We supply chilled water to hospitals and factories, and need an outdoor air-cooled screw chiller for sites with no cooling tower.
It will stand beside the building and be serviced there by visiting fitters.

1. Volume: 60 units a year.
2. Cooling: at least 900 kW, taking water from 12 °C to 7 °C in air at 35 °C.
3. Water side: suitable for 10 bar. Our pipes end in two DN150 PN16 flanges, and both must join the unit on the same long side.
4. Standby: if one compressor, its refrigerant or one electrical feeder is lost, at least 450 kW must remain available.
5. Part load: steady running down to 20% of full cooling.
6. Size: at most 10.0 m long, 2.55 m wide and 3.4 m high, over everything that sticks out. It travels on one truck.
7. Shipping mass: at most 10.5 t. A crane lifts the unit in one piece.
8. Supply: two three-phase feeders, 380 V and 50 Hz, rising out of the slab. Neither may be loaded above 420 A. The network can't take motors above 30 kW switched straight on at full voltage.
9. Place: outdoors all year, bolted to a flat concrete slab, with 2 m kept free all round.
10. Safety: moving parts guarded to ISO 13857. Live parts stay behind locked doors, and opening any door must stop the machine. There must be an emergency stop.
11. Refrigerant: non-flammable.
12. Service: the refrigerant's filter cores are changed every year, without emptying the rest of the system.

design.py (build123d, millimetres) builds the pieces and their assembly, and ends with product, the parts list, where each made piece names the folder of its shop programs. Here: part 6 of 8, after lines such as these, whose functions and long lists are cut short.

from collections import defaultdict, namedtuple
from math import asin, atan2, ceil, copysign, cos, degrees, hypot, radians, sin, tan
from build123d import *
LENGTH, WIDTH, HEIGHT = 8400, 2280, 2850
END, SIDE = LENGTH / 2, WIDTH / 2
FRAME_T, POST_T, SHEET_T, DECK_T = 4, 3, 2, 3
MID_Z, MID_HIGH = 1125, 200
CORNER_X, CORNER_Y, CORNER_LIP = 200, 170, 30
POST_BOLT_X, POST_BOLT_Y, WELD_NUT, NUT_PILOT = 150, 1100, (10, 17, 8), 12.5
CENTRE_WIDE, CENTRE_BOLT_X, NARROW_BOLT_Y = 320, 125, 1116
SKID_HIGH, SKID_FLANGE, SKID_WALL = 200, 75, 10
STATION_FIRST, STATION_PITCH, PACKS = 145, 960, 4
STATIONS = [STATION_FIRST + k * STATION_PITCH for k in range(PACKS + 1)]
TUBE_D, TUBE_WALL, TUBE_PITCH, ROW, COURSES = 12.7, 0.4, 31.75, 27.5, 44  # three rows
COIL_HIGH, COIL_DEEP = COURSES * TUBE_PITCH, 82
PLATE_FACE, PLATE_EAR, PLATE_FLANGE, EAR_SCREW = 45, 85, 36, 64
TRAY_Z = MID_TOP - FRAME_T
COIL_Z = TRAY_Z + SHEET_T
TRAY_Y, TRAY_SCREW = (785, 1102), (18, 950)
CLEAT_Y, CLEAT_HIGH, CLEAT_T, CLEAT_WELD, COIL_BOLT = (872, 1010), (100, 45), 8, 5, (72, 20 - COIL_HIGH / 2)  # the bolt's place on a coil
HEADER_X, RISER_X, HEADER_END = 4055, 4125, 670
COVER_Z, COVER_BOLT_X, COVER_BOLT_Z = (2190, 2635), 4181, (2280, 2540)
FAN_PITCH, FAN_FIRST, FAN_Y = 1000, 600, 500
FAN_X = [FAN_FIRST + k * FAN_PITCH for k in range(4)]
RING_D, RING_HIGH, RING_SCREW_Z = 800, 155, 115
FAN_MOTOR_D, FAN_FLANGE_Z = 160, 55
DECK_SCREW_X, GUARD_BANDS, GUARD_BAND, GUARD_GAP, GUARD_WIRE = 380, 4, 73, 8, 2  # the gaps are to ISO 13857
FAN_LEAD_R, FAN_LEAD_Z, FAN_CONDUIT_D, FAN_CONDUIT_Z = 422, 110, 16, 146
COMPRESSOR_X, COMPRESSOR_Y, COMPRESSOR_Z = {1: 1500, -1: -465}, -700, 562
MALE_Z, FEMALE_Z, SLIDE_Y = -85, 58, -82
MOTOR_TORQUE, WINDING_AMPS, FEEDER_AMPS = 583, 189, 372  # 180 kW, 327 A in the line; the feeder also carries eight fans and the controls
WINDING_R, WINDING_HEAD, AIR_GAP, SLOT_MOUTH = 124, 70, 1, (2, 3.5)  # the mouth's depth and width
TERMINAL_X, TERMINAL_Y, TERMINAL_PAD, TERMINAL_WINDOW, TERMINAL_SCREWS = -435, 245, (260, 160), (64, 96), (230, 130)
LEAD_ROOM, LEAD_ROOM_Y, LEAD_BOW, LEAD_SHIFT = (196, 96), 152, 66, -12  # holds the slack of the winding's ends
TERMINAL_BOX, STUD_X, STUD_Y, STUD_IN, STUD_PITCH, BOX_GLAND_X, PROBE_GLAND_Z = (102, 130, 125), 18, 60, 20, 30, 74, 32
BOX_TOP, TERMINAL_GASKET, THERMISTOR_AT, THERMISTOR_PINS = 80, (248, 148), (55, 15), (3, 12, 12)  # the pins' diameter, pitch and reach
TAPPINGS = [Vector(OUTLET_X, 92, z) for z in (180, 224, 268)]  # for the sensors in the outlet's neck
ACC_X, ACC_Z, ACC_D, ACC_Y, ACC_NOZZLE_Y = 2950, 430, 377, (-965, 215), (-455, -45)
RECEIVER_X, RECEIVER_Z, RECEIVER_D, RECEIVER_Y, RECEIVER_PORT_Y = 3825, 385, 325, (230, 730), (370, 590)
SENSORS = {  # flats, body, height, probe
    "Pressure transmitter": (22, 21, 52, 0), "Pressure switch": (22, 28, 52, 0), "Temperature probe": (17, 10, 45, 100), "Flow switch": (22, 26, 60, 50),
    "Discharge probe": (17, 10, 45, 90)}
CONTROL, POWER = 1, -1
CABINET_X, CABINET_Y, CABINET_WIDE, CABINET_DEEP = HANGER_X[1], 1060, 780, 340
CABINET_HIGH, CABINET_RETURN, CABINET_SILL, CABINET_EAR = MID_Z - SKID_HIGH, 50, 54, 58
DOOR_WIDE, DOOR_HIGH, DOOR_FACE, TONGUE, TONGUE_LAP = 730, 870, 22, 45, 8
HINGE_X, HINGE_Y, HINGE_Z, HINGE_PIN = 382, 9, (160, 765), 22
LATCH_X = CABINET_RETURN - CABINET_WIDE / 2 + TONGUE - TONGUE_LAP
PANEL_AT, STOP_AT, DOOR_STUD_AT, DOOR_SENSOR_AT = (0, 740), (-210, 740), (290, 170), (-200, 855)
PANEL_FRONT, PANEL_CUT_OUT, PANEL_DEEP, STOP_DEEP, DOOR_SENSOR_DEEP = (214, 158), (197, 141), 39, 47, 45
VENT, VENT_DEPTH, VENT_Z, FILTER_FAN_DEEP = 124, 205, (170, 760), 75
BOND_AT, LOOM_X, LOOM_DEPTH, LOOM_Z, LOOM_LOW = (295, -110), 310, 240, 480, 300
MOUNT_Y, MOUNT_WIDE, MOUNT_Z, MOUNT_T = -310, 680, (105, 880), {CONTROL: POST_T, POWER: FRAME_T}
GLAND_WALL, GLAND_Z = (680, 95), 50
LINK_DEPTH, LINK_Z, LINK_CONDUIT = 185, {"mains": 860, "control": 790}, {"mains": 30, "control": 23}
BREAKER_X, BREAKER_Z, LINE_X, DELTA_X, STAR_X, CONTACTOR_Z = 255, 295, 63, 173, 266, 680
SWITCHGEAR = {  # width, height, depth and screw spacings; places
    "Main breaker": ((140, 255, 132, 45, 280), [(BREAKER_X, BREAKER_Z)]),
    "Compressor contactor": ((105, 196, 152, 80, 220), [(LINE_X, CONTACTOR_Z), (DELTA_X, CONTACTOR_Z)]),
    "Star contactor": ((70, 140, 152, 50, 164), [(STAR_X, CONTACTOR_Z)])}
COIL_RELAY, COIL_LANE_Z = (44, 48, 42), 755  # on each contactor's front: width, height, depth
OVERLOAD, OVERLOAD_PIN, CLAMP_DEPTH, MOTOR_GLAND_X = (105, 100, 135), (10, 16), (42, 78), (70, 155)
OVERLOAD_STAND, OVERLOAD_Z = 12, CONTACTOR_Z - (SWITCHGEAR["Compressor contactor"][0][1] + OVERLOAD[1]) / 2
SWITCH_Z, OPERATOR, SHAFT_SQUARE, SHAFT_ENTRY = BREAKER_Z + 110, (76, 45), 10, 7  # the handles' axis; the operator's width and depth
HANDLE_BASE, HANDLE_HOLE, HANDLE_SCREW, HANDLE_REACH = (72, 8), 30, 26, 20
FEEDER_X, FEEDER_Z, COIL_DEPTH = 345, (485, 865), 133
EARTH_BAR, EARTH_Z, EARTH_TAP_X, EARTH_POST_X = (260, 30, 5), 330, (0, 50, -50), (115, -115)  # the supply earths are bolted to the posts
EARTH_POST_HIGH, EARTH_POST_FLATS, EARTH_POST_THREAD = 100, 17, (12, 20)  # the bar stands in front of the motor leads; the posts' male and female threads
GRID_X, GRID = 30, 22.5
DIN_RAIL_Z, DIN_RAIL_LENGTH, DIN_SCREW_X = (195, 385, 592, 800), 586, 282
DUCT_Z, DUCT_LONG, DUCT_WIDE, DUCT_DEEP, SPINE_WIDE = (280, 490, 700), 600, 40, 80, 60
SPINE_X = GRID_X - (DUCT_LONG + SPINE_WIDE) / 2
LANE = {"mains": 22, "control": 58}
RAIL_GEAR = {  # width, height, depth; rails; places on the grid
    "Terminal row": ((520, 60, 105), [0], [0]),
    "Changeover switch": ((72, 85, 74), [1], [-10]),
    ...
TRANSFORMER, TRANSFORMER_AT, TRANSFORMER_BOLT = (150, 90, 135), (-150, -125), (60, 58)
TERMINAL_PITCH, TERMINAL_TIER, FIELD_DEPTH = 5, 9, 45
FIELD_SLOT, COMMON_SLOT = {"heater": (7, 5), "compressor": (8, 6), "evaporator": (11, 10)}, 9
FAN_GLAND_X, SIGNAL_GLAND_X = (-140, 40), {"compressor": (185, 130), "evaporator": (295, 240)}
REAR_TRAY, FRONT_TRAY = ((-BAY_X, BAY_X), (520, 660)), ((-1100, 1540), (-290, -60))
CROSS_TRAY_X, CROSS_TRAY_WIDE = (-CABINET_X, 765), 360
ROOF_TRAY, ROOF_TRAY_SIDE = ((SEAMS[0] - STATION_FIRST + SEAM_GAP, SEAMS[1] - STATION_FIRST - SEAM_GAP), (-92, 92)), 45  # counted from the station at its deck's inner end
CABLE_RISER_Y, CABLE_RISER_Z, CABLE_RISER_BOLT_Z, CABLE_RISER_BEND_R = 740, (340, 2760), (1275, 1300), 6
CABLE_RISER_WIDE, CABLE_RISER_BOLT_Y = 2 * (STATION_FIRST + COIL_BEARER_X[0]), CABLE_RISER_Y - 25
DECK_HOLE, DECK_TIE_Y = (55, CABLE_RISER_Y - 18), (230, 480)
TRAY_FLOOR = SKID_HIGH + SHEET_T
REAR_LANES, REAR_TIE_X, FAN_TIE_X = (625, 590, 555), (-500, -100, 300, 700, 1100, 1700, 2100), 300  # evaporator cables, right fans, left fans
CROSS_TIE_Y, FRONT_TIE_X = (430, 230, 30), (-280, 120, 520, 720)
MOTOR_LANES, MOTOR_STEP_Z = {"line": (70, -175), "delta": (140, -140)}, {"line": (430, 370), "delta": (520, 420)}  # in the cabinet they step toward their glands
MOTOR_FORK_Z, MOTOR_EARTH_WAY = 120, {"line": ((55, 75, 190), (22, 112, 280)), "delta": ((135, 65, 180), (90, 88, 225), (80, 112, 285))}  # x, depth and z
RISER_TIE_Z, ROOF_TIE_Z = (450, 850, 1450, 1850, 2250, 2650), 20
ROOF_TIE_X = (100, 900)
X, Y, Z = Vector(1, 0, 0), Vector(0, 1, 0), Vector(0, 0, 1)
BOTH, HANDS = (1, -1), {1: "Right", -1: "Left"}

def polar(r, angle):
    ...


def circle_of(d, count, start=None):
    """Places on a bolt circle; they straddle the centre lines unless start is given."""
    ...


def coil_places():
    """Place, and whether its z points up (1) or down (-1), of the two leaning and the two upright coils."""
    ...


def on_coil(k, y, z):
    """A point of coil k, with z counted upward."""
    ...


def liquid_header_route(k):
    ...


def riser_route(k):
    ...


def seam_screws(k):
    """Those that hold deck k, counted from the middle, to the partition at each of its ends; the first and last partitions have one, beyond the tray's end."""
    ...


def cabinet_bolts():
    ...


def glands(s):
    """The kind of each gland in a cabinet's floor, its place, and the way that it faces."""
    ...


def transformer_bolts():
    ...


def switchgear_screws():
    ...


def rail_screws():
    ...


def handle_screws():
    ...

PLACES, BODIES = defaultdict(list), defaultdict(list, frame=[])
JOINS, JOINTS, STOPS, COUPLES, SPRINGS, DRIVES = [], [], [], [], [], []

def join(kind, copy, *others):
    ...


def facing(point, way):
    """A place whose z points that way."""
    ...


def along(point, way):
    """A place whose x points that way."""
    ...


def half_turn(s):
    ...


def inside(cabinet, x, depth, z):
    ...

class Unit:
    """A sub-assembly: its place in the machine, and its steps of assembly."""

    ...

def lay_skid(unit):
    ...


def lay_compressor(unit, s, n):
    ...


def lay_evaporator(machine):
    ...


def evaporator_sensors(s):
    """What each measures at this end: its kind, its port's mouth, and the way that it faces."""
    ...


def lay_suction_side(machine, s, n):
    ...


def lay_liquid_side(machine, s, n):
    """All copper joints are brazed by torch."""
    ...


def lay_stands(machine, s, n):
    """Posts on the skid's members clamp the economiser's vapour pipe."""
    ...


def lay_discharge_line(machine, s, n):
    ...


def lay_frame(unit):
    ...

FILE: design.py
def coil(s, n, k):
    place, up = coil_places()[k]
    unit = Unit(f"coil {n}.{k + 1}", half_turn(s))
    block_pieces = ("Long fin pack", "Leaning tube plates") if k < 2 else ("Fin pack", "Upright tube plates")
    tubes, *stack = unit.step([unit.copy(piece, place) for piece in ("Hairpin set", *block_pieces)])  # the block comes laced, expanded and brazed
    join("crimp", tubes, *stack)
    gas = unit.put("Right gas header" if up > 0 else "Left gas header", place * Pos(HEADER_X, ROW, 0), X, 50)
    liquid = unit.put(("Rear", "Front", "Outer", "Outer")[k] + " liquid header", Pos(liquid_header_route(k)[0] + X * HEADER_X), X, 50)
    foot, knee, port = riser_route(k)
    feed = unit.put("Inner riser" if k < 2 else "Outer riser", along(foot, Vector(port.X - foot.X, port.Y - foot.Y).normalized()), (knee - port).normalized(), 40)
    join("solder", gas, feed, tubes)
    behind = s * liquid_header_route(k)[2].Y > RECEIVER_PORT_Y[1]
    join("solder", liquid, f"Short liquid manifold-{n}" if behind else f"Liquid manifold-{n}", tubes)
    join("solder", feed, f"Gas manifold-{n}")
    for header, plug, row, end in ((gas, "Gas header plug", ROW, 1), (gas, "Gas header plug", ROW, -1), (liquid, "Liquid header plug", -ROW, 1)):
        out = on_coil(k, 0, end) - on_coil(k, 0, 0)
        join("solder", unit.put(plug, facing(on_coil(k, row, end * HEADER_END) + X * HEADER_X, out), out, 30), header)
    return unit


def lay_condenser(machine, s, n):
    unit, middle = Unit(f"condenser {n}", half_turn(s)), STATIONS[PACKS // 2]
    unit.steps = machine.steps
    unit.put_all("Coil tray", [Pos(middle, side * TRAY_Y[0], TRAY_Z) * half_turn(side) for side in BOTH], Z, 1600)
    for k in range(4):
        unit.fit(coil(s, n, k), Z, 1700)
    seat = on_coil(0, -PLATE_FACE, COIL_HIGH / 2).Z
    unit.put("Ridge", Pos(STATION_FIRST - SHEET_T, 0, seat), Z, 400)
    unit.put_all("Partition", [Pos(x + SHEET_T, 0, COIL_Z) for x in STATIONS], Z, 1600)
    unit.screws("Tapping screw", [on_coil(k, EAR_SCREW, 0) + X * (x + 2 * SHEET_T) for k in range(4) for x in STATIONS[::1 + (k < 2)]], [X * 45, Z * 500, X * 40, Z * 500])
    unit.screws("Coil bolt", [on_coil(k, *COIL_BOLT) + X * (x + 2 * SHEET_T) for k in range(4) for x in STATIONS[::PACKS]], [X * 40, Z * 1200, X * 45, Z * 500])
    unit.screws("Panel bolt", [(x + TRAY_SCREW[0], side * TRAY_SCREW[1], COIL_Z + SHEET_T) for x in STATIONS[1:-1] for side in BOTH], [Z * 25, X * 60, Z * 1600])
    unit.screws("Tapping screw", [(x - TRAY_SCREW[0], 0, seat + 2 * SHEET_T) for x in STATIONS[1::3]], Z, 20)
    for side in BOTH:
        face = side * (SIDE - CORNER_Y - SHEET_T)
        unit.put("Header cover", Pos(END, min(face, face + side * SHEET_T), COVER_Z[0]), X, 250)
        unit.screws("Panel bolt", [(COVER_BOLT_X, face, z) for z in COVER_BOLT_Z], [Y * (-25 * side), X * 60])


def fan(deck, place):
    body = f"fan {len(PLACES['Impeller']) + 1}"
    stator, rotor = deck.step([deck.copy("Fan motor and guard", place), deck.copy("Impeller", place, body)], Z, 200)
    for way in circle_of(2, 4):
        deck.screws("Tapping screw", [place.position + Vector(way) * (RING_D / 2 + 3) + Z * RING_SCREW_Z], Vector(way), 20)
    JOINTS.append({"name": body, "type": "hinge", "on": "frame", "moves": body, "at": deck.point(*place.position + Z * FAN_FLANGE_Z), "axis": [0, 0, 1]})
    DRIVES.append({"joint": body, "by": [stator, rotor], "rated": 21, "peak": 42, "speed": 900 * 6, "brake": False})  # 2 kW at the shaft


def lay_riser(machine):
    machine.put("Cable riser", Plane((0, CABLE_RISER_Y, 0), x_dir=Z, z_dir=-Y).location, Z, HEIGHT)
    for s in BOTH:
        for z in CABLE_RISER_BOLT_Z:
            machine.screws("Panel bolt", [(s * (CABLE_RISER_WIDE / 2 - SHEET_T), CABLE_RISER_BOLT_Y, z)], [X * (-s * 80), Z * 1650])


def lay_decks(machine):
    places, bays = [Pos(0, side * FAN_Y, 0) * Rot(0, 0, -90 * side) for side in BOTH], [(s, k, x) for s in BOTH for k, x in enumerate(FAN_X)]  # the leads face each other
    for s, k, x in bays:
        unit = Unit(f"deck {len(PLACES['Fan ring']) // 2 + 1}", Pos(s * x, 0, HEIGHT))
        deck = unit.put((f"{HANDS[s]} centre deck", "Middle deck", "Outer deck", "End deck")[k], half_turn(s))
        tray = unit.put("Roof cable tray", half_turn(s) * Pos(STATIONS[k] - x, 0, 0), Z, 50)
        join("weld", deck, tray, *unit.put_all("Fan ring", places, Z, 50))  # stitched
        machine.fit(unit, Z, 250)
        machine.screws("Panel bolt", [(s * x + u * DECK_SCREW_X, v * NARROW_BOLT_Y, HEIGHT) for u in BOTH for v in BOTH], Z, 20)
        machine.screws("Tapping screw", [(s * u, v, HEIGHT) for u, v in seam_screws(k)], Z, 200)
    for s, _, x in bays:
        roof = Unit("roof", Pos(s * x, 0, HEIGHT))
        roof.steps = machine.steps
        for place in places:
            fan(roof, place)
    for s in BOTH:
        machine.put("Deck grommet", Pos(s * DECK_HOLE[0], DECK_HOLE[1], HEIGHT), Z, 200)


def lay_switchgear(unit):
    for piece, (_, places) in SWITCHGEAR.items():
        unit.put_all(piece, [Pos(u * x, MOUNT_Y, z) for u in BOTH for x, z in places], Y, 400)
    unit.screws("Panel bolt", [(x, MOUNT_Y + 3, z) for x, z in switchgear_screws()], Y, 20)
    for u, contactor in zip(BOTH, ("Compressor contactor-1", "Compressor contactor-3")):  # its three pins are held in the contactor's clamps
        join("clamp", unit.put("Overload relay", Pos(u * LINE_X, MOUNT_Y + OVERLOAD_STAND, OVERLOAD_Z), [-Z * 20, Y * 400]), contactor)
    unit.screws("Earth post", [(x, MOUNT_Y, EARTH_Z) for x in EARTH_POST_X], Y, 400)
    unit.put("Earth bar", Pos(0, MOUNT_Y + EARTH_POST_HIGH, EARTH_Z), Y, 300)
    unit.screws("Earth bolt", [(x, MOUNT_Y + EARTH_POST_HIGH + EARTH_BAR[2], EARTH_Z) for x in EARTH_POST_X + EARTH_TAP_X], Y, 300)


def lay_control_gear(unit, plate, feet):
    join("glue", plate, *unit.put_all("Wiring duct", [Pos(GRID_X, MOUNT_Y, z) for z in DUCT_Z], Y, 400), unit.put("Upright duct", Pos(SPINE_X, MOUNT_Y, 0), Y, 400))
    for row, z in enumerate(DIN_RAIL_Z):
        loaded = Unit(f"rail {row + 1}", unit.place * Pos(GRID_X, MOUNT_Y, z))
        rail = loaded.put("DIN rail")
        gear = [loaded.put(piece, Pos(k * GRID, 0, 0), X, DIN_RAIL_LENGTH) for piece, (_, rows, places) in RAIL_GEAR.items() if row in rows
                for k in ([0] if piece == "Fan starter row" else places)]
        for device in gear:
            join("clamp", device, rail)
        (_, high, _), rows, _ = RAIL_GEAR["Fan starter row"]
        if row in rows:  # their upper terminals clamp the comb's pins
            comb = loaded.put("Comb busbar", Pos(0, 0, high / 2), Z, 30)
            for device in gear[:-1]:
                join("clamp", device, comb)
        unit.fit(loaded, [Y * 130, Z * (CABINET_HIGH / 2 - z), Y * 270])
    unit.screws("Panel bolt", [(x, MOUNT_Y + 1, z) for x, z in rail_screws()], Y, 20)
    unit.put("Transformer", Pos(*TRANSFORMER_AT, FRAME_T), [Z * 100, Y * 300])
    unit.screws("Nut M6", [foot + Z * 3 for foot in feet], [Z * 200, Y * 300])


def lay_handle(unit, u, n, door_body):
    """A main breaker's handle on the door, drawn switched on."""
    body, at = f"main switch {n}", Vector(u * BREAKER_X, DOOR_FACE, SWITCH_Z)
    base, handle = unit.step([unit.copy("Switch handle base", Pos(at), door_body), unit.copy("Switch handle", Pos(at), body)], Y, 40)
    unit.screws("Tapping screw", [at + screw + Y * HANDLE_BASE[1] for screw in handle_screws()], Y, 40, door_body)
    JOINTS.append({"name": body, "type": "hinge", "on": door_body, "moves": body, "at": unit.point(*at), "axis": [0, 1, 0], "range": [0, 90], "holds_by": [handle, base]})
    return body


def lay_cabinet(machine, s, n):
    unit, door_body, latch_body = Unit(f"cabinet {n}", Pos(s * CABINET_X, CABINET_Y, SKID_HIGH)), f"door {n}", f"latch {n}"
    kind, middle, wall = "Cabinet" if s == CONTROL else "Power cabinet", CABINET_HIGH / 2, s * CABINET_WIDE / 2
    body = unit.put(f"{kind} body")
    plate = unit.put("Mounting plate" if s == CONTROL else "Power mounting plate", Pos(0, MOUNT_Y, 0), Z, CABINET_HIGH)
    floor = unit.put(f"{kind} floor", Location(), -Z, 120)
    join("weld", floor, *[unit.put("Gland nut", Pos(place + Z * FRAME_T), [Z * 70, Y * 400]) for _, place, out in glands(s) if out == -Z])
    feet = [Vector(*TRANSFORMER_AT, FRAME_T) + bolt for bolt in transformer_bolts() if s == CONTROL]
    join("weld", floor, *unit.screws("Weld stud", [(*BOND_AT, FRAME_T), *feet], [Z * 80, Y * 300]))  # for the door's earth strap and the transformer
    join("weld", body, plate, floor, unit.put("Cabinet end", Pos(0, 0, CABINET_HIGH) * Rot(0, 180, 0), Z, 120))
    hinges = [Pos(HINGE_X, HINGE_Y, z) for z in HINGE_Z]
    join("weld", body, *unit.put_all("Hinge pin half", hinges, Y, 30))
    leaf = Unit(door_body, unit.place)
    door = leaf.put(f"{kind} door", Pos(0, DOOR_FACE, middle - DOOR_HIGH / 2), body=door_body)
    join("weld", door, *leaf.put_all("Hinge socket half", hinges, X, 30, door_body))
    stud = Vector(DOOR_STUD_AT[0], DOOR_FACE - SHEET_T, DOOR_STUD_AT[1])
    join("weld", door, *leaf.screws("Weld stud", [stud], -Y, 60, door_body))
    leaf.screws("Nut M6", [stud - Y * 2], -Y, 60, door_body)
    join("glue", leaf.put("Door seal", Pos(0, DOOR_FACE - SHEET_T, middle), -Y, 40, door_body), door)
    lock = Pos(LATCH_X, DOOR_FACE, middle)
    housing = leaf.put("Latch housing", lock, Y, 40, door_body)
    leaf.screws("Panel nut", [(LATCH_X, DOOR_FACE - SHEET_T, middle)], -Y, 60, door_body)
    tongue = leaf.put("Latch tongue", lock, -Y, 40, latch_body)
    if s == CONTROL:
        leaf.put("Stop button", Pos(STOP_AT[0], DOOR_FACE, STOP_AT[1]), Y, 60, door_body)
        leaf.screws("Panel nut", [(STOP_AT[0], DOOR_FACE - SHEET_T, STOP_AT[1])], -Y, 60, door_body)
        leaf.put("Touch panel", Pos(PANEL_AT[0], DOOR_FACE, PANEL_AT[1]), Y, 60, door_body)
        leaf.put("Touch panel frame", Pos(PANEL_AT[0], DOOR_FACE - SHEET_T, PANEL_AT[1]), -Y, 60, door_body)
        lay_control_gear(unit, plate, feet)
    else:
        lay_switchgear(unit)
    for piece, side, z in zip(("Filter fan", "Outlet filter"), (-1, 1), VENT_Z):
        join("snap", unit.put(piece, Plane((side * wall, MOUNT_Y + VENT_DEPTH, z), x_dir=Y * (side * s), z_dir=X * (side * s)).location, X * (side * s), 100), body)
    unit.screws("Grommet", [(-wall, MOUNT_Y + LINK_DEPTH, z) for z in LINK_Z.values()], X * -s, 40)
    unit.screws("Nut M6", [(*BOND_AT, FRAME_T + 2)], [Z * 80, Y * 300])
    unit.screws("Door sensor", [(DOOR_SENSOR_AT[0], 0, DOOR_SENSOR_AT[1])], Y, 120)
    for gland, place, out in glands(s):
        if out == -Y:
            unit.screws(gland, [place], out)
    if s == POWER:
        unit.put_all("Breaker operator", [Pos(u * BREAKER_X, MOUNT_Y, BREAKER_Z) for u in BOTH], Y, 400)
    unit.fit(leaf, [Z * (HINGE_PIN + 1), X * (TONGUE_LAP + 1), Y * 120])  # hung on its pins
    switches = [lay_handle(unit, u, k, door_body) for k, u in enumerate(BOTH, 1) if s == POWER]
    machine.fit(unit, Y, 500)
    for z, way in ((SKID_HIGH + FRAME_T, Z), (MID_Z - FRAME_T, -Z)):
        machine.screws("Frame bolt", [(s * CABINET_X + x, POST_BOLT_Y, z) for x, _ in cabinet_bolts()], way)
    if s == POWER:
        machine.screws("Supply gland", [inside(s, u * BREAKER_X, CLAMP_DEPTH[0], 0) for u in BOTH], -Z, 220)
    JOINTS.append({"name": door_body, "type": "hinge", "on": "frame", "moves": door_body, "at": unit.point(HINGE_X, HINGE_Y, HINGE_Z[0]), "axis": [0, 0, -1],
                   "range": [0, 99], "after": dict.fromkeys([*switches, latch_body], 90), "holds_by": "hand", "lifts_off": True})
    JOINTS.append({"name": latch_body, "type": "hinge", "on": door_body, "moves": latch_body, "at": unit.point(LATCH_X, 0, middle), "axis": [0, 1, 0],
                   "range": [0, 90], "holds_by": [tongue, housing]})


def lay_out():
    """Places every copy, and gives the order of assembly."""
    machine = Unit("chiller")
    lay_skid(machine)
    foam = lay_evaporator(machine)
    for n, s in enumerate(BOTH, 1):
        foam += lay_compressor(machine, s, n)
    for n, s in enumerate(BOTH, 1):
        foam += lay_suction_side(machine, s, n) + lay_liquid_side(machine, s, n)
        lay_stands(machine, s, n)
        lay_discharge_line(machine, s, n)
    for piece, place, under in foam:  # slit, wrapped and glued after the leak test
        join("glue", machine.put(piece, place, "wound"), under)
    for n, s in enumerate(BOTH, 1):
        join("glue", machine.put("Vessel plate", Pos(s * ACC_X, -560, ACC_Z) * Rot(0, -18, 0), X, 20), f"Accumulator lagging-{n}")
        for piece, mouth, way in evaporator_sensors(s).values():
            machine.screws(piece, [mouth], [way * 160, -Z * 50, Y * 1100])
    lay_frame(machine)
    for n, s in enumerate(BOTH, 1):
        lay_cabinet(machine, s, n)
    lay_riser(machine)
    for n, s in enumerate(BOTH, 1):
        aside = [-X * 260, -Y * 100] if s > 0 else []  # from under the right suction main
        machine.put("Terminal box lid", PLACES["Terminal box"][n - 1], [Y * 20, *aside, Z * 400])
        lay_condenser(machine, s, n)
    lay_decks(machine)
    return machine.steps


# Wiring

HARNESSES = []
ON_BENCH, ON_SKID, ON_ROOF = {CONTROL: "Signal gland-4", POWER: "Motor gland-4"}, "Cable riser-1", "Deck grommet-2"  # the steps after which wires go in
ON_BARE_SKID = "Nose stiffener-3"  # the trays are open from above until the evaporator goes on
PHASES, WINDINGS, EARTH = ("L1", "L2", "L3"), {"line": ("U1", "V1", "W1"), "delta": ("W2", "U2", "V2")}, "green-yellow"
CONTROL_WIRE, SIGNAL_WIRE = "0.75 mm2 blue", "0.5 mm2 white"
CABLES = {"4x1.5": 8, "3x1": 6.3, "2x0.75": 5.6, "4x0.75": 6.4, "2x0.5 screened": 5.5, "4x0.5 screened": 6.2}
END_LONG = {"ferrule": 5, "screw": 2, "ring": 11, "M12": 40}


def rounded(corners, reach):
    """Points along a way whose bends start that far from its corners, where the legs allow it."""
    points = [corners[0]]
    for k in range(1, len(corners) - 1):
        back, ahead = corners[k - 1] - corners[k], corners[k + 1] - corners[k]
        cut = min(reach, (points[-1] - corners[k]).length - 1, ahead.length / (1 + (k < len(corners) - 2)) - 1)
        a, b = back.normalized() * cut, ahead.normalized() * cut
        points += [corners[k] + a, corners[k] + (a + b) / (2 + (a - b).length / cut), corners[k] + b]
    return points + [corners[-1]]


def bundle_radius(diameters):
    return hypot(*diameters) * (0.6 if len(diameters) > 1 else 0.5)


class Harness:
    """Wires and cables that are cut, terminated and laid together."""

    def __init__(self, name, after=ON_SKID):
        self.ends, self.holds, self.runs, self.wires, self.cables = {}, {}, [], [], []
        self.mouths, self.nets, self.taps, self.later = {}, defaultdict(list), defaultdict(list), {}
        HARNESSES.append({"name": name, "after": after, "ends": self.ends, "holds": self.holds, "runs": self.runs, "wires": self.wires, "cables": self.cables})

    def resume(self, after):
        """The ends and holds that follow are fitted at this later step."""
        self.later = {"after": after}

    def end(self, key, copy, by, at, out, row=None, **more):
        self.ends[key] = {"by": by, "at": list(at), "out": list(out), **more, **self.later} | ({"on": copy} if copy else {}) | ({"row": list(row)} if row is not None else {})
        self.mouths[key] = Vector(at) + out * END_LONG.get(by.split()[0], 0)
        return key

    def hold(self, at, way, **how):
        key = f"h{len(self.holds) + 1}"
        self.holds[key], self.mouths[key] = {"at": list(at), "along": list(way), **how, **self.later}, Vector(at)
        return key

    def run(self, reach, first, *route, **how):
        """Ends and holds in turn, and the corners between them; without a reach, it is dressed by hand."""
        via, corners = [first], [self.mouths[first]]
        for stop in route:
            if not isinstance(stop, str):
                corners.append(Vector(stop))
                continue
            points = rounded(corners + [self.mouths[stop]], reach) if reach else corners + [self.mouths[stop]]
            length = ceil(sum((b - a).length for a, b in zip(points, points[1:])))
            via += [length] * bool(reach) + [list(point) for point in points[1:-1]] + [stop]
            corners = [self.mouths[stop]]
        self.runs.append({"via": via, **how} | ({} if reach or "in" in how else {"dressed": True}))

    def pin(self, key, net, shared=True):
        """The terminals of rail gear stand four abreast, in tiers."""
        nets, end = self.nets[key], self.ends[key]
        if shared and net in nets:
            return str(nets.index(net) + 1)
        tier, place = divmod(len(nets), 4)
        nets.append(net)
        if "pins" in end:
            end["pins"][str(len(nets))] = list(Vector(end["at"]) + (TERMINAL_PITCH * (-0.5, 0.5, -1.5, 1.5)[place], TERMINAL_TIER * (0, -1, 1, -2)[tier], 0))
        return str(len(nets))

    def net(self, names, keys, size, amps=0):
        """Each of the nets goes from end to end."""
        for name in names:
            self.wires += [[name, *(f"{key}.{self.pin(key, name)}" for key in pair), size, amps] for pair in zip(keys, keys[1:])]

    def cable(self, kind, a, b, nets, amps):
        colours = ("brown", "black", "grey") if len(nets) == 4 and "PE" in nets else ("brown", "blue", "black", "white")
        cores = [[net, self.pin(a, net, False), self.pin(b, net, False), *((EARTH, 0) if net == "PE" else (colours[k], amps))] for k, net in enumerate(nets)]
        self.cables.append({"kind": f"{kind} cable", "d": CABLES[kind], "from": a, "to": b, "cores": cores})

    def gland(self, kind, cabinet, x):
        at = inside(cabinet, x, -CABINET_DEEP - MOUNT_Y - 15, GLAND_Z)
        return self.hold(at, Y, by=nearest(kind, at))

    def poles(self, key, piece, x, z, side, depth):
        """The three clamps on top of (1) or under (-1) a piece of switchgear."""
        wide, high = (OVERLOAD if piece == "Overload relay" else SWITCHGEAR[piece][0])[:2]
        at = inside(POWER, x, depth, z + side * high / 2)
        return self.end(key, nearest(piece, at), "screw", at, Z * side, X, pitch=wide / 3, fitted_in_place=True)

    def earth_bar(self, key, x, out, **more):
        return self.end(key, "Earth bar-1", "ring M8", inside(POWER, x, EARTH_POST_HIGH + EARTH_BAR[2], EARTH_Z) + out * 6, out, Y, **more)

    def terminals(self, key, piece, row, k, side, depth):
        """At place k of the grid, on top of (1) or under (-1) a rail's gear."""
        at = inside(CONTROL, GRID_X + k * GRID, depth, DIN_RAIL_Z[row] + side * RAIL_GEAR[piece][0][1] / 2)
        return self.end(key, nearest(piece, at), "ferrule", at, Z * side, X, fitted_in_place=True, **({"pitch": 18} if "breaker" in piece else {"pins": {}}))

    def tap(self, key, piece, row, k, side, lane, deeper=0):
        """Terminals whose wires go straight into the next duct; the second clamps of twin terminals lie deeper."""
        self.taps[row - (side < 0), k].append(self.terminals(key, piece, row, k, side, LANE[lane] + deeper))
        return key

    def fill_ducts(self, lane):
        """Joins the taps along each duct and the ducts along the upright one; gives each duct's first and last breakout."""
        ducts = []
        for row, z in enumerate(DUCT_Z):
            stops, places = [self.hold(inside(CONTROL, SPINE_X, LANE[lane], z), Z)], sorted(k for duct, k in self.taps if duct == row)
            for k in places:
                at, ends = inside(CONTROL, GRID_X + k * GRID, LANE[lane], z), self.taps[row, k]
                if k == places[-1] and len(ends) == 1:
                    self.run(0, stops[-1], at, *ends)
                    break
                stops.append(self.hold(at, X))
                self.run(0, *stops[-2:], **({"in": f"Wiring duct-{row + 1}"} if k == places[0] else {}))
                for end in ends:
                    self.run(0, end, *[at + Z * copysign(DUCT_WIDE / 2 - 6, (self.mouths[end] - at).Z)] * (end == "XPE"), stops[-1])
            ducts.append((stops[0], stops[-1]))
        self.run(0, *[first for first, _ in ducts], **{"in": "Upright duct-1"})
        return ducts

    def link(self, lane):
        """The conduit from the power cabinet to the control cabinet; gives its two grommets, and goes on in the power cabinet."""
        places = [inside(s, -s * (CABINET_WIDE - SHEET_T) / 2, LINK_DEPTH, LINK_Z[lane]) for s in (POWER, CONTROL)]
        self.resume(ON_SKID)
        grommets = [self.hold(at, X, by=nearest("Grommet", at)) for at in places]
        self.run(50, *grommets, cover=f"conduit {LINK_CONDUIT[lane]}")
        self.resume(ON_BENCH[POWER])
        return grommets

    def field_terminals(self, key, k, gland):
        """Cables come from a gland up to the terminal row."""
        self.terminals(key, "Terminal row", 0, k, -1, FIELD_DEPTH)
        low, top = self.mouths[gland], self.mouths[key]
        self.run(45, gland, (low.X, top.Y, low.Z), top - Z * 35, key)
        return key


def nearest(piece, point):
    return f"{piece}-{min(range(len(PLACES[piece])), key=lambda k: (PLACES[piece][k].position - point).length) + 1}"


def named(prefix, names):
    return [f"{prefix} {name}" for name in names]


def wire_supply(u, n):
    """380 V, straight up from a duct in the slab to the circuit's main breaker; it is connected last."""
    h, x, depth = Harness(f"Supply {n}", ON_ROOF), u * BREAKER_X, CLAMP_DEPTH[0]
    source = h.end("supply", None, "open", inside(POWER, x, depth, -120), Z)
    gland = h.hold(inside(POWER, x, depth, -20), Z, by=f"Supply gland-{n}")
    breaker, earth = h.poles("Q1", "Main breaker", x, BREAKER_Z, -1, depth), h.earth_bar("PE", u * EARTH_POST_X[0], -Z, mm2=120)
    h.run(0, source, gland, breaker)
    over = ((BREAKER_X, depth, 30), (BREAKER_X - 45, 100, 70), (MOTOR_GLAND_X[1], 118, 130), (EARTH_POST_X[0], 116, 230))  # in front of the delta leads
    h.run(0, gland, *[inside(POWER, u * a, deep, z) for a, deep, z in over], earth)
    h.net(named(f"Supply {n}", PHASES), (source, breaker), "240 mm2 XLPE black", FEEDER_AMPS)
    h.net(["PE"], (source, earth), f"120 mm2 {EARTH}")


def wire_starter(u, n):
    """Star-delta: the breaker feeds the line and delta contactors, and the star contactor joins the windings' ends."""
    h = Harness(f"Starter {n}", ON_BENCH[POWER])
    for branch, x, depth in zip(WINDINGS, (LINE_X, DELTA_X), CLAMP_DEPTH):
        ends = h.poles(f"Q1 {branch}", "Main breaker", u * BREAKER_X, BREAKER_Z, 1, depth), h.poles(branch, "Compressor contactor", u * x, CONTACTOR_Z, 1, depth)
        corners = (BREAKER_X, FEEDER_Z[0]), (FEEDER_X, FEEDER_Z[0]), (FEEDER_X, FEEDER_Z[1]), (x, FEEDER_Z[1])
        h.run(0, ends[0], *[inside(POWER, u * a, depth, z) for a, z in corners], ends[1])
        h.net(named(f"C{n}", PHASES), ends, "95 mm2 XLPE black", WINDING_AMPS)
    depth = CLAMP_DEPTH[1] + 12
    ends = h.poles("delta out", "Compressor contactor", u * DELTA_X, CONTACTOR_Z, -1, depth), h.poles("star", "Star contactor", u * STAR_X, CONTACTOR_Z, -1, depth)
    h.run(0, ends[0], *[inside(POWER, u * x, depth, OVERLOAD_Z) for x in (DELTA_X, STAR_X)], ends[1])
    h.net(named(f"C{n}", WINDINGS["delta"]), ends, "35 mm2 XLPE black", 109)


def wire_motor(s, n):
    """Two bundles, each of three winding ends and an earth wire, from the contactors along the trays to the studs.

    They are tied into the trays of the bare skid; their ends are led in once cabinet and compressor stand on it."""
    box, depth, low = Vector(COMPRESSOR_X[s] + TERMINAL_X, COMPRESSOR_Y + TERMINAL_Y, COMPRESSOR_Z + MALE_Z), CLAMP_DEPTH[0], TRAY_FLOOR + 15
    sources = ("Overload relay", LINE_X, OVERLOAD_Z), ("Compressor contactor", DELTA_X, CONTACTOR_Z)
    for (branch, leads), (piece, x, z), gland_x, side in zip(WINDINGS.items(), sources, MOTOR_GLAND_X, (-s, s)):
        h, (lane_x, lane_y) = Harness(f"Motor {n} {branch}", ON_BARE_SKID), MOTOR_LANES[branch]
        lane_x, rise = CROSS_TRAY_X[0] + s * lane_x, box + (side * BOX_GLAND_X, STUD_Y + 7, 0)
        ties = [h.hold((lane_x, y, low), Y, tie="Cross cable tray-1") for y in CROSS_TIE_Y]
        front_ties = [h.hold((a, lane_y, low), X, tie="Front cable tray-1") for a in FRONT_TIE_X if lane_x < a < rise.X]
        h.resume(ON_SKID)
        source, fork = h.poles(branch, piece, s * x, z, -1, depth), h.hold(inside(POWER, s * gland_x, depth, MOTOR_FORK_Z), Z)
        earth, gland = h.earth_bar("PE", s * EARTH_TAP_X[1], Vector(side * 0.6, 0, -0.8)), h.gland("Motor gland", POWER, s * gland_x)
        h.run(0, source, *[inside(POWER, s * a, depth, b) for a, b in zip((x, gland_x), MOTOR_STEP_Z[branch])], fork)
        h.run(0, fork, *[inside(POWER, s * a, deep, b) for a, deep, b in MOTOR_EARTH_WAY[branch]], earth)
        h.run(0, fork, inside(POWER, s * gland_x, depth, GLAND_Z), gland)
        last = h.hold(rise - Z * (TERMINAL_BOX[2] + 15), Z, by=f"Terminal box-{n}")
        h.run(95, gland, h.mouths[gland] - Y * 95, (lane_x, REAR_TRAY[1][0] + 15, low), *ties, (lane_x, lane_y, low), *front_ties, (rise.X, lane_y, low), (rise.X, rise.Y, low), last, cover="sleeve")
        for k, lead in enumerate(("PE", *leads), -2):
            stud = h.end(f"stud {lead}", f"Terminal box-{n}", "ring M12", box + (side * STUD_X, STUD_Y, k * STUD_PITCH), X * side, Y)
            h.run(0, last, rise + Z * (k * STUD_PITCH), stud)
            h.net(*((["PE"], (earth, stud), f"50 mm2 {EARTH}") if lead == "PE" else ([f"C{n} {lead}"], (source, stud), "95 mm2 XLPE black", WINDING_AMPS)))


def wire_winding(s, n):
    """The six winding ends and the thermistors' leads are connected while the terminal plate is held off; their slack then bows into the casing's pocket."""
    h, box = Harness(f"Winding {n}", f"Terminal gasket-{n}"), Vector(COMPRESSOR_X[s] + TERMINAL_X, COMPRESSOR_Y, COMPRESSOR_Z + MALE_Z)

    def on_winding(x, z):
        return box + (x + LEAD_SHIFT, *polar(WINDING_R, degrees(asin(z / WINDING_R))))

    low = box.Y + LEAD_ROOM_Y + 14
    for leads, side in zip(WINDINGS.values(), (-s, s)):
        for k, lead in enumerate(leads, -1):
            root, stud = on_winding(side * STUD_X, k * STUD_PITCH), box + (side * STUD_X, TERMINAL_Y - STUD_IN / 2, k * STUD_PITCH)
            ends = h.end(lead, f"Motor winding-{n}", "lead", root, Y), h.end(f"stud {lead}", f"Terminal box-{n}", "ring M12", stud, X * side, -Y)
            bow = stud + X * (side * LEAD_BOW)
            h.run(35, ends[0], (root.X, low, root.Z), (bow.X, low, root.Z), bow, ends[1])
            h.net([f"C{n} {lead}"], ends, "95 mm2 PTFE flex white", WINDING_AMPS)
    (x, z), (_, pitch, reach) = THERMISTOR_AT, THERMISTOR_PINS
    root, pins = on_winding(0, z), box + (x, TERMINAL_Y - reach, z)
    ends = h.end("PTC", f"Motor winding-{n}", "lead", root, Y, X, pitch=2), h.end("PTC pins", f"Terminal box-{n}", "solder", pins, -Y, X, pitch=pitch)
    h.run(12, ends[0], (root.X, low, root.Z), (root.X - x, low, root.Z), (root.X - x, low + 35, root.Z), (pins.X, low + 35, root.Z), ends[1])
    h.net(named(f"C{n} PTC", "ab"), ends, "0.5 mm2 PTFE orange", 0.01)

def wire_probe(s, n):
    """The discharge thermistor lies in series with the winding's, on the motor protector."""
    h, origin = Harness(f"Discharge probe {n}", f"Terminal box-{n}"), Vector(COMPRESSOR_X[s], COMPRESSOR_Y, COMPRESSOR_Z)
    tail, gland = origin + TAPPINGS[0] + Y * SENSORS["Discharge probe"][2], origin + (TERMINAL_X + TERMINAL_BOX[0] + 20, TERMINAL_Y + STUD_Y, MALE_Z + PROBE_GLAND_Z)
    ends = h.end("TD", f"Discharge probe-{n}", "lead", tail, Y), h.end("protector", f"Terminal box-{n}", "lead", gland, X)
    h.run(55, ends[0], tail + Y * 80, gland + X * 90, ends[1])
    h.cable("2x0.5 screened", *ends, named(f"C{n} TD", "ab"), 0.01)


def fan_slot(n, k):
    return 8 * n - 19 + k


def wire_mains():
    """Short-circuit-proof taps, under 3 m long, feed the fan breakers and the changeover switch, which runs the 230 V and 24 V supplies from whichever circuit is on."""
    h, lane = Harness("Mains", ON_BENCH[CONTROL]), "mains"
    for n in (1, 2):
        h.tap(f"Q2-{n}", "Fan breaker", n + 1, -10, -1, lane)
        for k, place in enumerate(RAIL_GEAR["Fan starter row"][2]):
            ends = h.tap(f"K{n}{k + 1}", "Fan starter row", n + 1, place, -1, lane), h.tap(f"X{n}{k + 1}", "Terminal row", 0, fan_slot(n, k), 1, lane)
            h.net(named(f"Fan {n}{k + 1}", "UVW"), ends, "1.5 mm2 black", 5)
        h.net(named(f"C{n}", PHASES[:2]), (h.tap(f"Q2-{n} loop", "Fan breaker", n + 1, -10, -1, lane, 18), h.tap(f"Q3-{n}", "Changeover switch", 1, 2 * n - 13, 1, lane)), "10 mm2 black", 3)
    feed, earth = h.tap("Q3 out", "Changeover switch", 1, -10, -1, lane), h.tap("XPE", "Earth terminal", 1, 0, 1, lane)
    secondary, heating = h.tap("Q4", "Heater trip", 1, -7, -1, lane), h.tap("X230", "Terminal row", 0, FIELD_SLOT["heater"][1], 1, lane)
    fuse, coils = h.tap("F3", "Coil fuse", 1, -8, -1, lane), [h.tap("F3 out", "Coil fuse", 1, -8, 1, lane)]
    earths = h.tap("XPE out", "Earth terminal", 1, 0, -1, lane)

    def bond(net, key, size):
        """Each earth wire has a clamp of its own."""
        h.wires.append([f"{net}>PE".removeprefix("PE>"), f"{key}.{h.pin(key, net)}", f"{earths}.{h.pin(earths, 'PE', False)}", f"{size} mm2 {EARTH}"])

    h.net(named("Control", PHASES[:2]), (feed, h.tap("G1", "Power supply", 1, -5, -1, lane)), "1.5 mm2 black", 0.7)
    bond("PE", "G1", 1.5)
    bond("PE", h.tap("X PE", "Terminal row", 0, COMMON_SLOT, 1, lane), 2.5)
    h.net(named("230 V", "LN"), (h.tap("Q4 out", "Heater trip", 1, -7, 1, lane), heating), "1.5 mm2 red", 3)
    cooling = h.tap("X230 fans", "Terminal row", 0, FIELD_SLOT["heater"][0], 1, lane)
    (foot, _), _, (head, _) = h.fill_ducts(lane)

    low, depth, top = VENT_Z[0] + VENT / 2 - 12, VENT_DEPTH - VENT / 2 + 12, LINK_Z[lane]

    def filter_fan(s, n, *route):
        at = inside(s, s * (FILTER_FAN_DEEP - CABINET_WIDE / 2), depth, low)
        h.run(0, *route, inside(s, s * SPINE_X, depth, low), h.end(f"M{n}", f"Filter fan-{n}", "screw", at, X * s, Y, pitch=5), cover="sleeve")
        h.net(named("230 V", "LN"), (cooling, f"M{n}"), "0.75 mm2 red", 0.1)

    fork = h.hold(inside(CONTROL, SPINE_X, 100, low), Y)
    h.run(0, foot, inside(CONTROL, SPINE_X, LANE[lane], low), fork)
    filter_fan(CONTROL, 1, fork)
    for key, x in (("T1 in", -25), ("T1 out", 25)):
        at = inside(CONTROL, TRANSFORMER_AT[0] + x, TRANSFORMER_AT[1] - MOUNT_Y, FRAME_T + TRANSFORMER[2])
        h.run(0, fork, h.mouths[fork] + Y * 25, (at.X, at.Y, SKID_HIGH + low), h.end(key, "Transformer-1", "ferrule", at, Z, X, pitch=10))
    h.net(named("Control", PHASES[:2]), (feed, "T1 in"), "1.5 mm2 black", 2.1)
    h.net(named("Secondary", "LN"), ("T1 out", fuse, secondary), "1.5 mm2 red", 3.2)
    bond("PE", "T1 out", 1.5)
    bond("Secondary N", "T1 out", 1.5)

    left, right = h.link(lane)
    h.run(0, right, inside(CONTROL, SPINE_X, LINK_DEPTH, top), inside(CONTROL, SPINE_X, LANE[lane], top), head, cover="sleeve")
    forks = [h.hold(inside(POWER, x, LINK_DEPTH, top), X) for x in (-SPINE_X, LINE_X + 50, 40)]
    h.run(0, left, *forks, cover="sleeve")
    for n, u in enumerate(BOTH, 1):
        source = h.poles(f"line {n}", "Compressor contactor", u * LINE_X, CONTACTOR_Z, 1, CLAMP_DEPTH[1])
        h.run(0, source, inside(POWER, u * LINE_X, CLAMP_DEPTH[1], top), inside(POWER, u * LINE_X, LINK_DEPTH, top), forks[n], cover="sleeve")
        h.net(named(f"C{n}", PHASES), (source, f"Q2-{n}"), "16 mm2 silicone black", 42)

    # The contactors' 230 V coils: each is switched by the relay on its front
    places, middle = sorted((u * x for u in BOTH for x in (LINE_X, DELTA_X, STAR_X)), reverse=True), LINE_X + 50
    stops = {x: h.hold(inside(POWER, x, LINK_DEPTH, COIL_LANE_Z), X) for x in sorted([*places[1:-1], middle])}
    h.run(0, forks[1], stops[middle])
    h.run(0, *stops.values())
    for k, x in enumerate(places, 1):
        at = inside(POWER, x, LINK_DEPTH, CONTACTOR_Z + COIL_RELAY[1] / 2)
        coils.append(h.end(f"coil {k}", nearest("Compressor contactor" if x in stops else "Star contactor", at), "ferrule", at, Z, X, pitch=10))
        h.run(0, *([stops[x]] if x in stops else [stops[copysign(DELTA_X, x)], inside(POWER, x, LINK_DEPTH, COIL_LANE_Z)]), coils[-1])
    h.net(named("Coils 230 V", "LN"), coils, "1 mm2 red", 0.2)  # 1.5 A for a moment as one pulls in

    mount = h.hold(inside(POWER, 0, 4, CONTACTOR_Z), Z, by="glue", on="Power mounting plate-1")
    h.run(0, h.earth_bar("PE", 0, Z), inside(POWER, 0, EARTH_POST_HIGH + 8, EARTH_Z + 50), inside(POWER, 0, 4, EARTH_Z + 120), mount, inside(POWER, 0, 4, top), inside(POWER, 0, LINK_DEPTH, top), forks[2])
    h.net(["PE"], ("PE", earth), f"16 mm2 {EARTH}")
    wall = CABINET_WIDE / 2 - SHEET_T - 3
    mounts = [h.hold(inside(POWER, wall, depth, z), Z, by="glue", on="Power cabinet body-1") for z in (CONTACTOR_Z, low + 200)]
    filter_fan(POWER, 2, forks[0], inside(POWER, wall, depth, top - 110), *mounts, *[inside(POWER, x, depth, low + 50) for x in (wall, -SPINE_X)])


def compressor_cables(n):
    """Kind, nets and amps of each; the safety chain passes the pressure switch and the motor protector."""
    return {"HP": ("2x0.75", ["Safe", f"C{n} chain a"], 0.05), "MP": ("4x0.75", ["+24V field", "0V", f"C{n} chain a", f"C{n} chain b"], 0.2),
            "PD": ("2x0.5 screened", ["+24V field", f"C{n} PD"], 0.02), "OL": ("2x0.75", ["+24V field", f"C{n} OL"], 0.02),
            **{f"Y{k}": ("2x0.75", [f"C{n} Y{k}", "0V"], 0.4) for k in (1, 2, 3)}, "EH": ("3x1", ["230 V L", "230 V N", "PE"], 1.3)}


def evaporator_cables(n):
    return {"LP": ("2x0.5 screened", ["+24V field", f"C{n} LP"], 0.02), **{key: ("2x0.5 screened", named(f"C{n} {key}", "ab"), 0.01) for key in ("TS", "TW")},
            "EXV": ("4x0.5 screened", named(f"C{n} EXV", "ABCD"), 0.5), "Y4": ("2x0.75", [f"C{n} Y4", "0V"], 0.4),
            **({"FS": ("2x0.75", ["+24V field", "Flow"], 0.02)} if n == 2 else {})}


def wire_controls():
    """24 V. The stop button and both door sensors trip the safety relay, whose Safe line feeds the fan starters' coils and the contactors' interposing relays."""
    h, lane = Harness("Controls", ON_BENCH[CONTROL]), "control"
    free, top = {side: list(range(1, 12)) for side in BOTH}, LINK_Z[lane]

    def controller(key, side):
        return h.tap(f"A1 {key}", "Controller", 1, free[side].pop(0), side, lane)

    def door_sensor(s, n, start):
        x, z = DOOR_SENSOR_AT
        h.run(0, start, inside(s, x, COIL_DEPTH, z), h.end(f"B{n}", f"Door sensor-{n}", "lead", inside(s, x, -MOUNT_Y - DOOR_SENSOR_DEEP, z), -Y))
        h.net(["+24V coils", "0V", f"Door {n}"], (guards, f"B{n}"), CONTROL_WIRE, 0.05)

    supply, common = h.tap("G1", "Power supply", 1, -5, 1, lane), h.tap("X24", "Terminal row", 0, COMMON_SLOT, 1, lane)
    relay, guards = h.tap("K0", "Safety relay", 1, -2, -1, lane), h.tap("K0 inputs", "Safety relay", 1, -2, 1, lane)
    logic, bus = controller("supply", 1), controller("bus", 1)
    drivers = [h.tap(f"A2-{n}", "Valve driver", n + 1, 11, -1, lane) for n in (1, 2)]
    h.net(["+24V logic", "0V"], (supply, logic, *drivers), CONTROL_WIRE, 3.5)
    h.net(["+24V coils", "0V"], (supply, relay), CONTROL_WIRE, 1.9)
    h.net(["+24V field", "0V"], (supply, common), CONTROL_WIRE, 2.5)
    h.net(["Safe"], (common, relay, logic), CONTROL_WIRE, 1.7)
    for n, driver in enumerate(drivers, 1):
        coils, trips = controller(f"fans {n}", 1), controller(f"trips {n}", 1)
        starters = [h.tap(f"K{n}{k}", "Fan starter row", n + 1, place, -1, lane) for k, place in enumerate(RAIL_GEAR["Fan starter row"][2], 1)]
        for starter in starters:
            h.net([f"{starter} coil"], (coils, starter), CONTROL_WIRE, 0.1)
        h.net(["0V", f"C{n} fan trip"], (trips, *reversed(starters)), CONTROL_WIRE, 0.8)
        monitor = h.tap(f"F1-{n}", "Phase monitor", n + 1, 9, -1, lane)
        h.net(["+24V logic"], (trips, monitor, *reversed(starters)), CONTROL_WIRE, 0.1)
        h.net([f"C{n} phases"], (monitor, trips), CONTROL_WIRE, 0.02)
        near, far = (h.tap(f"X {kind} {n}", "Terminal row", 0, FIELD_SLOT[kind][n - 1], 1, lane) for kind in ("compressor", "evaporator"))
        h.net(named(f"C{n}", ("PD", "OL", "Y1", "Y2", "Y3")), (near, controller(f"compressor {n}", -1)), CONTROL_WIRE, 0.4)
        h.net(named(f"C{n}", ("Y4", "TW a", "TW b")) + ["Flow"] * (n - 1), (far, controller(f"evaporator {n}", -1)), CONTROL_WIRE, 0.4)
        h.net(named(f"C{n}", ("LP", "TS a", "TS b", *named("EXV", "ABCD"))), (far, driver), SIGNAL_WIRE, 0.5)
        controller(f"starter {n}", 1)
    display = h.tap("A1 display", "Controller", 1, free[1].pop(), 1, lane)
    (foot, _), (_, tail), (head, _) = h.fill_ducts(lane)
    bond = h.end("PE", "DIN rail-1", "ring M6", inside(CONTROL, GRID_X - DIN_SCREW_X - 4, 1, DIN_RAIL_Z[0]), -X, Y)
    h.run(0, foot, *[inside(CONTROL, SPINE_X, depth, DIN_RAIL_Z[0]) for depth in (LANE[lane], 4)], bond)
    h.wires.append(["0V>PE", f"{common}.{h.pin(common, '0V')}", f"{bond}.1", f"1.5 mm2 {EARTH}"])

    # The door: its wires cross the hinge along its axis
    wall, leaf = CABINET_WIDE / 2 - SHEET_T - 5, DOOR_FACE - SHEET_T - MOUNT_Y - 5
    fixed = h.hold(inside(CONTROL, wall, LOOM_DEPTH, DUCT_Z[1] - 60), Z, by="glue", on="Cabinet body-1")
    moving = h.hold(inside(CONTROL, LOOM_X, leaf, LOOM_Z), Z, by="glue", on="Cabinet door-1")
    under = PANEL_AT[1] - PANEL_FRONT[1] / 2 - 40
    last = h.hold(inside(CONTROL, PANEL_AT[0] + 60, leaf, under), X, by="glue", on="Cabinet door-1")
    h.run(0, tail, inside(CONTROL, wall, LANE[lane], DUCT_Z[1]), inside(CONTROL, wall, LOOM_DEPTH, DUCT_Z[1]), fixed)
    h.run(55, fixed, inside(CONTROL, wall - 10, LOOM_DEPTH, LOOM_LOW), inside(CONTROL, LOOM_X, leaf - 25, LOOM_LOW), moving, cover="spiral")
    h.run(0, moving, inside(CONTROL, LOOM_X, leaf, under), last)
    panel = inside(CONTROL, PANEL_AT[0], DOOR_FACE - MOUNT_Y - PANEL_DEEP + 10, PANEL_AT[1] - PANEL_CUT_OUT[1] / 2)
    stop = inside(CONTROL, STOP_AT[0], DOOR_FACE - MOUNT_Y - STOP_DEEP, STOP_AT[1])
    h.run(0, last, inside(CONTROL, PANEL_AT[0] + 35, leaf, under), panel - Z * 48, h.end("P1", "Touch panel-1", "pluggable 3.81 4", panel, -Z, X))
    h.run(0, last, h.hold(inside(CONTROL, STOP_AT[0] + 60, leaf, under), X, by="glue", on="Cabinet door-1"), inside(CONTROL, STOP_AT[0], leaf, under), stop - (0, 25, 50), stop - Y * 25,
          h.end("S0", "Stop button-1", "ferrule", stop, -Y, X, pitch=4))
    h.net(["+24V logic", "0V"], (display, "P1"), CONTROL_WIRE, 0.3)
    h.net(named("Display bus", "AB"), (display, "P1"), SIGNAL_WIRE, 0.05)
    h.net(named("Valve bus", "AB"), (bus, *drivers), SIGNAL_WIRE, 0.05)
    h.net(named("Stop", (11, 12, 21, 22)), (guards, "S0"), CONTROL_WIRE, 0.05)
    branch = h.hold(inside(CONTROL, SPINE_X, COIL_DEPTH, top), Y)
    door_sensor(CONTROL, 1, branch)

    # The power cabinet: each of the delta and star contactors' relays is fed through the other contactor's break contact
    left, right = h.link(lane)
    h.run(0, right, inside(CONTROL, SPINE_X, LINK_DEPTH, top), branch, inside(CONTROL, SPINE_X, LANE[lane], top), head)
    forks = {x: h.hold(inside(POWER, x, COIL_DEPTH, top), X) for x in (STAR_X, DELTA_X, LINE_X, 0, -LINE_X, -DELTA_X)}
    h.run(0, left, inside(POWER, FEEDER_X, LINK_DEPTH, top), inside(POWER, -SPINE_X, COIL_DEPTH, top), *forks.values())
    for n, u in enumerate(BOTH, 1):
        line, delta, star, overload, outputs = (f"{key} {n}" for key in ("line", "delta", "star", "F2", "A1 starter"))
        for key, piece, x in ((line, "Compressor contactor", LINE_X), (delta, "Compressor contactor", DELTA_X), (star, "Star contactor", STAR_X)):
            at = inside(POWER, u * x, COIL_DEPTH, CONTACTOR_Z + 0.3 * SWITCHGEAR[piece][0][1])
            route = [forks[u * x]] if u * x in forks else [forks[-DELTA_X], inside(POWER, u * x, COIL_DEPTH, top)]
            h.run(0, *route, h.end(key, nearest(piece, at), "ferrule", at, Z, X, pitch=8))
        h.end(overload, f"Overload relay-{n}", "ferrule", inside(POWER, u * LINE_X, COIL_DEPTH, OVERLOAD_Z + 0.3 * OVERLOAD[1]), Z, X, pitch=8)
        h.run(0, forks[0], *[inside(POWER, x, COIL_DEPTH, OVERLOAD_Z + 65) for x in (0, u * LINE_X)], overload)
        for net, ends in (("chain b", (f"X compressor {n}", overload)), ("run", (overload, outputs)), ("line", (outputs, line)),
                          ("delta", (outputs, star)), ("delta coil", (star, delta)), ("star", (outputs, delta)), ("star coil", (delta, star))):
            h.net([f"C{n} {net}"], ends, CONTROL_WIRE, 0.05)
        h.net(["0V"], (outputs, line, delta, star), CONTROL_WIRE, 0.05)
    door_sensor(POWER, 2, forks[-DELTA_X])


def wire_door_earth(s, n):
    h = Harness(f"Door earth {n}", ON_BENCH[s])
    on_floor, on_door = inside(s, BOND_AT[0], BOND_AT[1] - MOUNT_Y, FRAME_T + 1), inside(s, DOOR_STUD_AT[0], DOOR_FACE - SHEET_T - 1 - MOUNT_Y, DOOR_STUD_AT[1])
    floor = h.end("floor", nearest("Weld stud", on_floor), "ring M6", on_floor, Vector(-0.8, 0.6, 0), Z)
    stud = h.end("door", nearest("Weld stud", on_door), "ring M6", on_door, -Z, -Y)
    h.run(30, floor, h.mouths[floor] + (-76, 57, 5), h.mouths[floor] + (-100, 57, 85), h.mouths[stud] - (0, 10, 70), stud)
    h.net(["PE"], (floor, stud), f"4 mm2 flex {EARTH}")


def wire_fans(s, n):
    """Eight cables go up the riser, through the deck and along the roof tray."""
    h, d = Harness(f"Fans {n}"), CABLES["4x1.5"]
    gland, r, lane = h.gland("Fan gland", CONTROL, FAN_GLAND_X[n - 1]), bundle_radius([d] * 8) + 2, REAR_LANES[n]
    x, y, deck = s * DECK_HOLE[0], DECK_HOLE[1], f"{HANDS[s]} centre deck-1"
    start, low, over, side_y, z = h.mouths[gland], TRAY_FLOOR + r, HEIGHT + 60, ROOF_TRAY[1][1] - SHEET_T, HEIGHT + ROOF_TIE_Z
    terminals = [h.field_terminals(f"X{n}{k + 1}", fan_slot(n, k), gland) for k in range(8)]
    route = [gland, (start.X, lane, start.Z), (start.X - 90, lane, low), h.hold((FAN_TIE_X, lane, low), X, tie="Rear cable tray-1"), (x, lane, low), (x, y, CABLE_RISER_Z[0] + 40),
             *[h.hold((x, CABLE_RISER_Y - SHEET_T - r, tie), Z, tie="Cable riser-1") for tie in RISER_TIE_Z]]
    h.resume(ON_ROOF)
    route += [h.hold((x, y, HEIGHT - 1), Z, by=f"Deck grommet-{n}"), (x, y, over), (x, y - 100, over), (x, DECK_TIE_Y[1] + 60, HEIGHT + r),
              *[h.hold((x, tie, HEIGHT + r), Y, tie=deck) for tie in reversed(DECK_TIE_Y)], (x, side_y - r, z)]
    for pair, fan_x in enumerate(FAN_X):
        ties = [h.hold((s * (STATIONS[k] + tie), side_y - bundle_radius([d] * (8 - 2 * pair)) - 2.5, z), X, tie=f"Roof cable tray-{PACKS * (n - 1) + k + 1}")
                for k, tie in ((pair - 1, ROOF_TIE_X[1]), (pair, ROOF_TIE_X[0])) if k >= 0]
        h.run(60, *route, *ties, cover="ties")
        route = ties[-1:]
        for k, side in enumerate(BOTH, 2 * pair):
            at = Vector(s * fan_x, side * (FAN_Y - FAN_LEAD_R), HEIGHT + FAN_LEAD_Z)
            motor = h.end(f"M{n}{k + 1}", nearest("Fan motor and guard", at), "spring", at, -Z, X, pitch=3)
            h.run(60, ties[-1], h.mouths[ties[-1]] + X * (s * 50), (at.X, at.Y, z), motor)
            h.cable("4x1.5", terminals[k], motor, named(f"Fan {n}{k + 1}", "UVW") + ["PE"], 5)
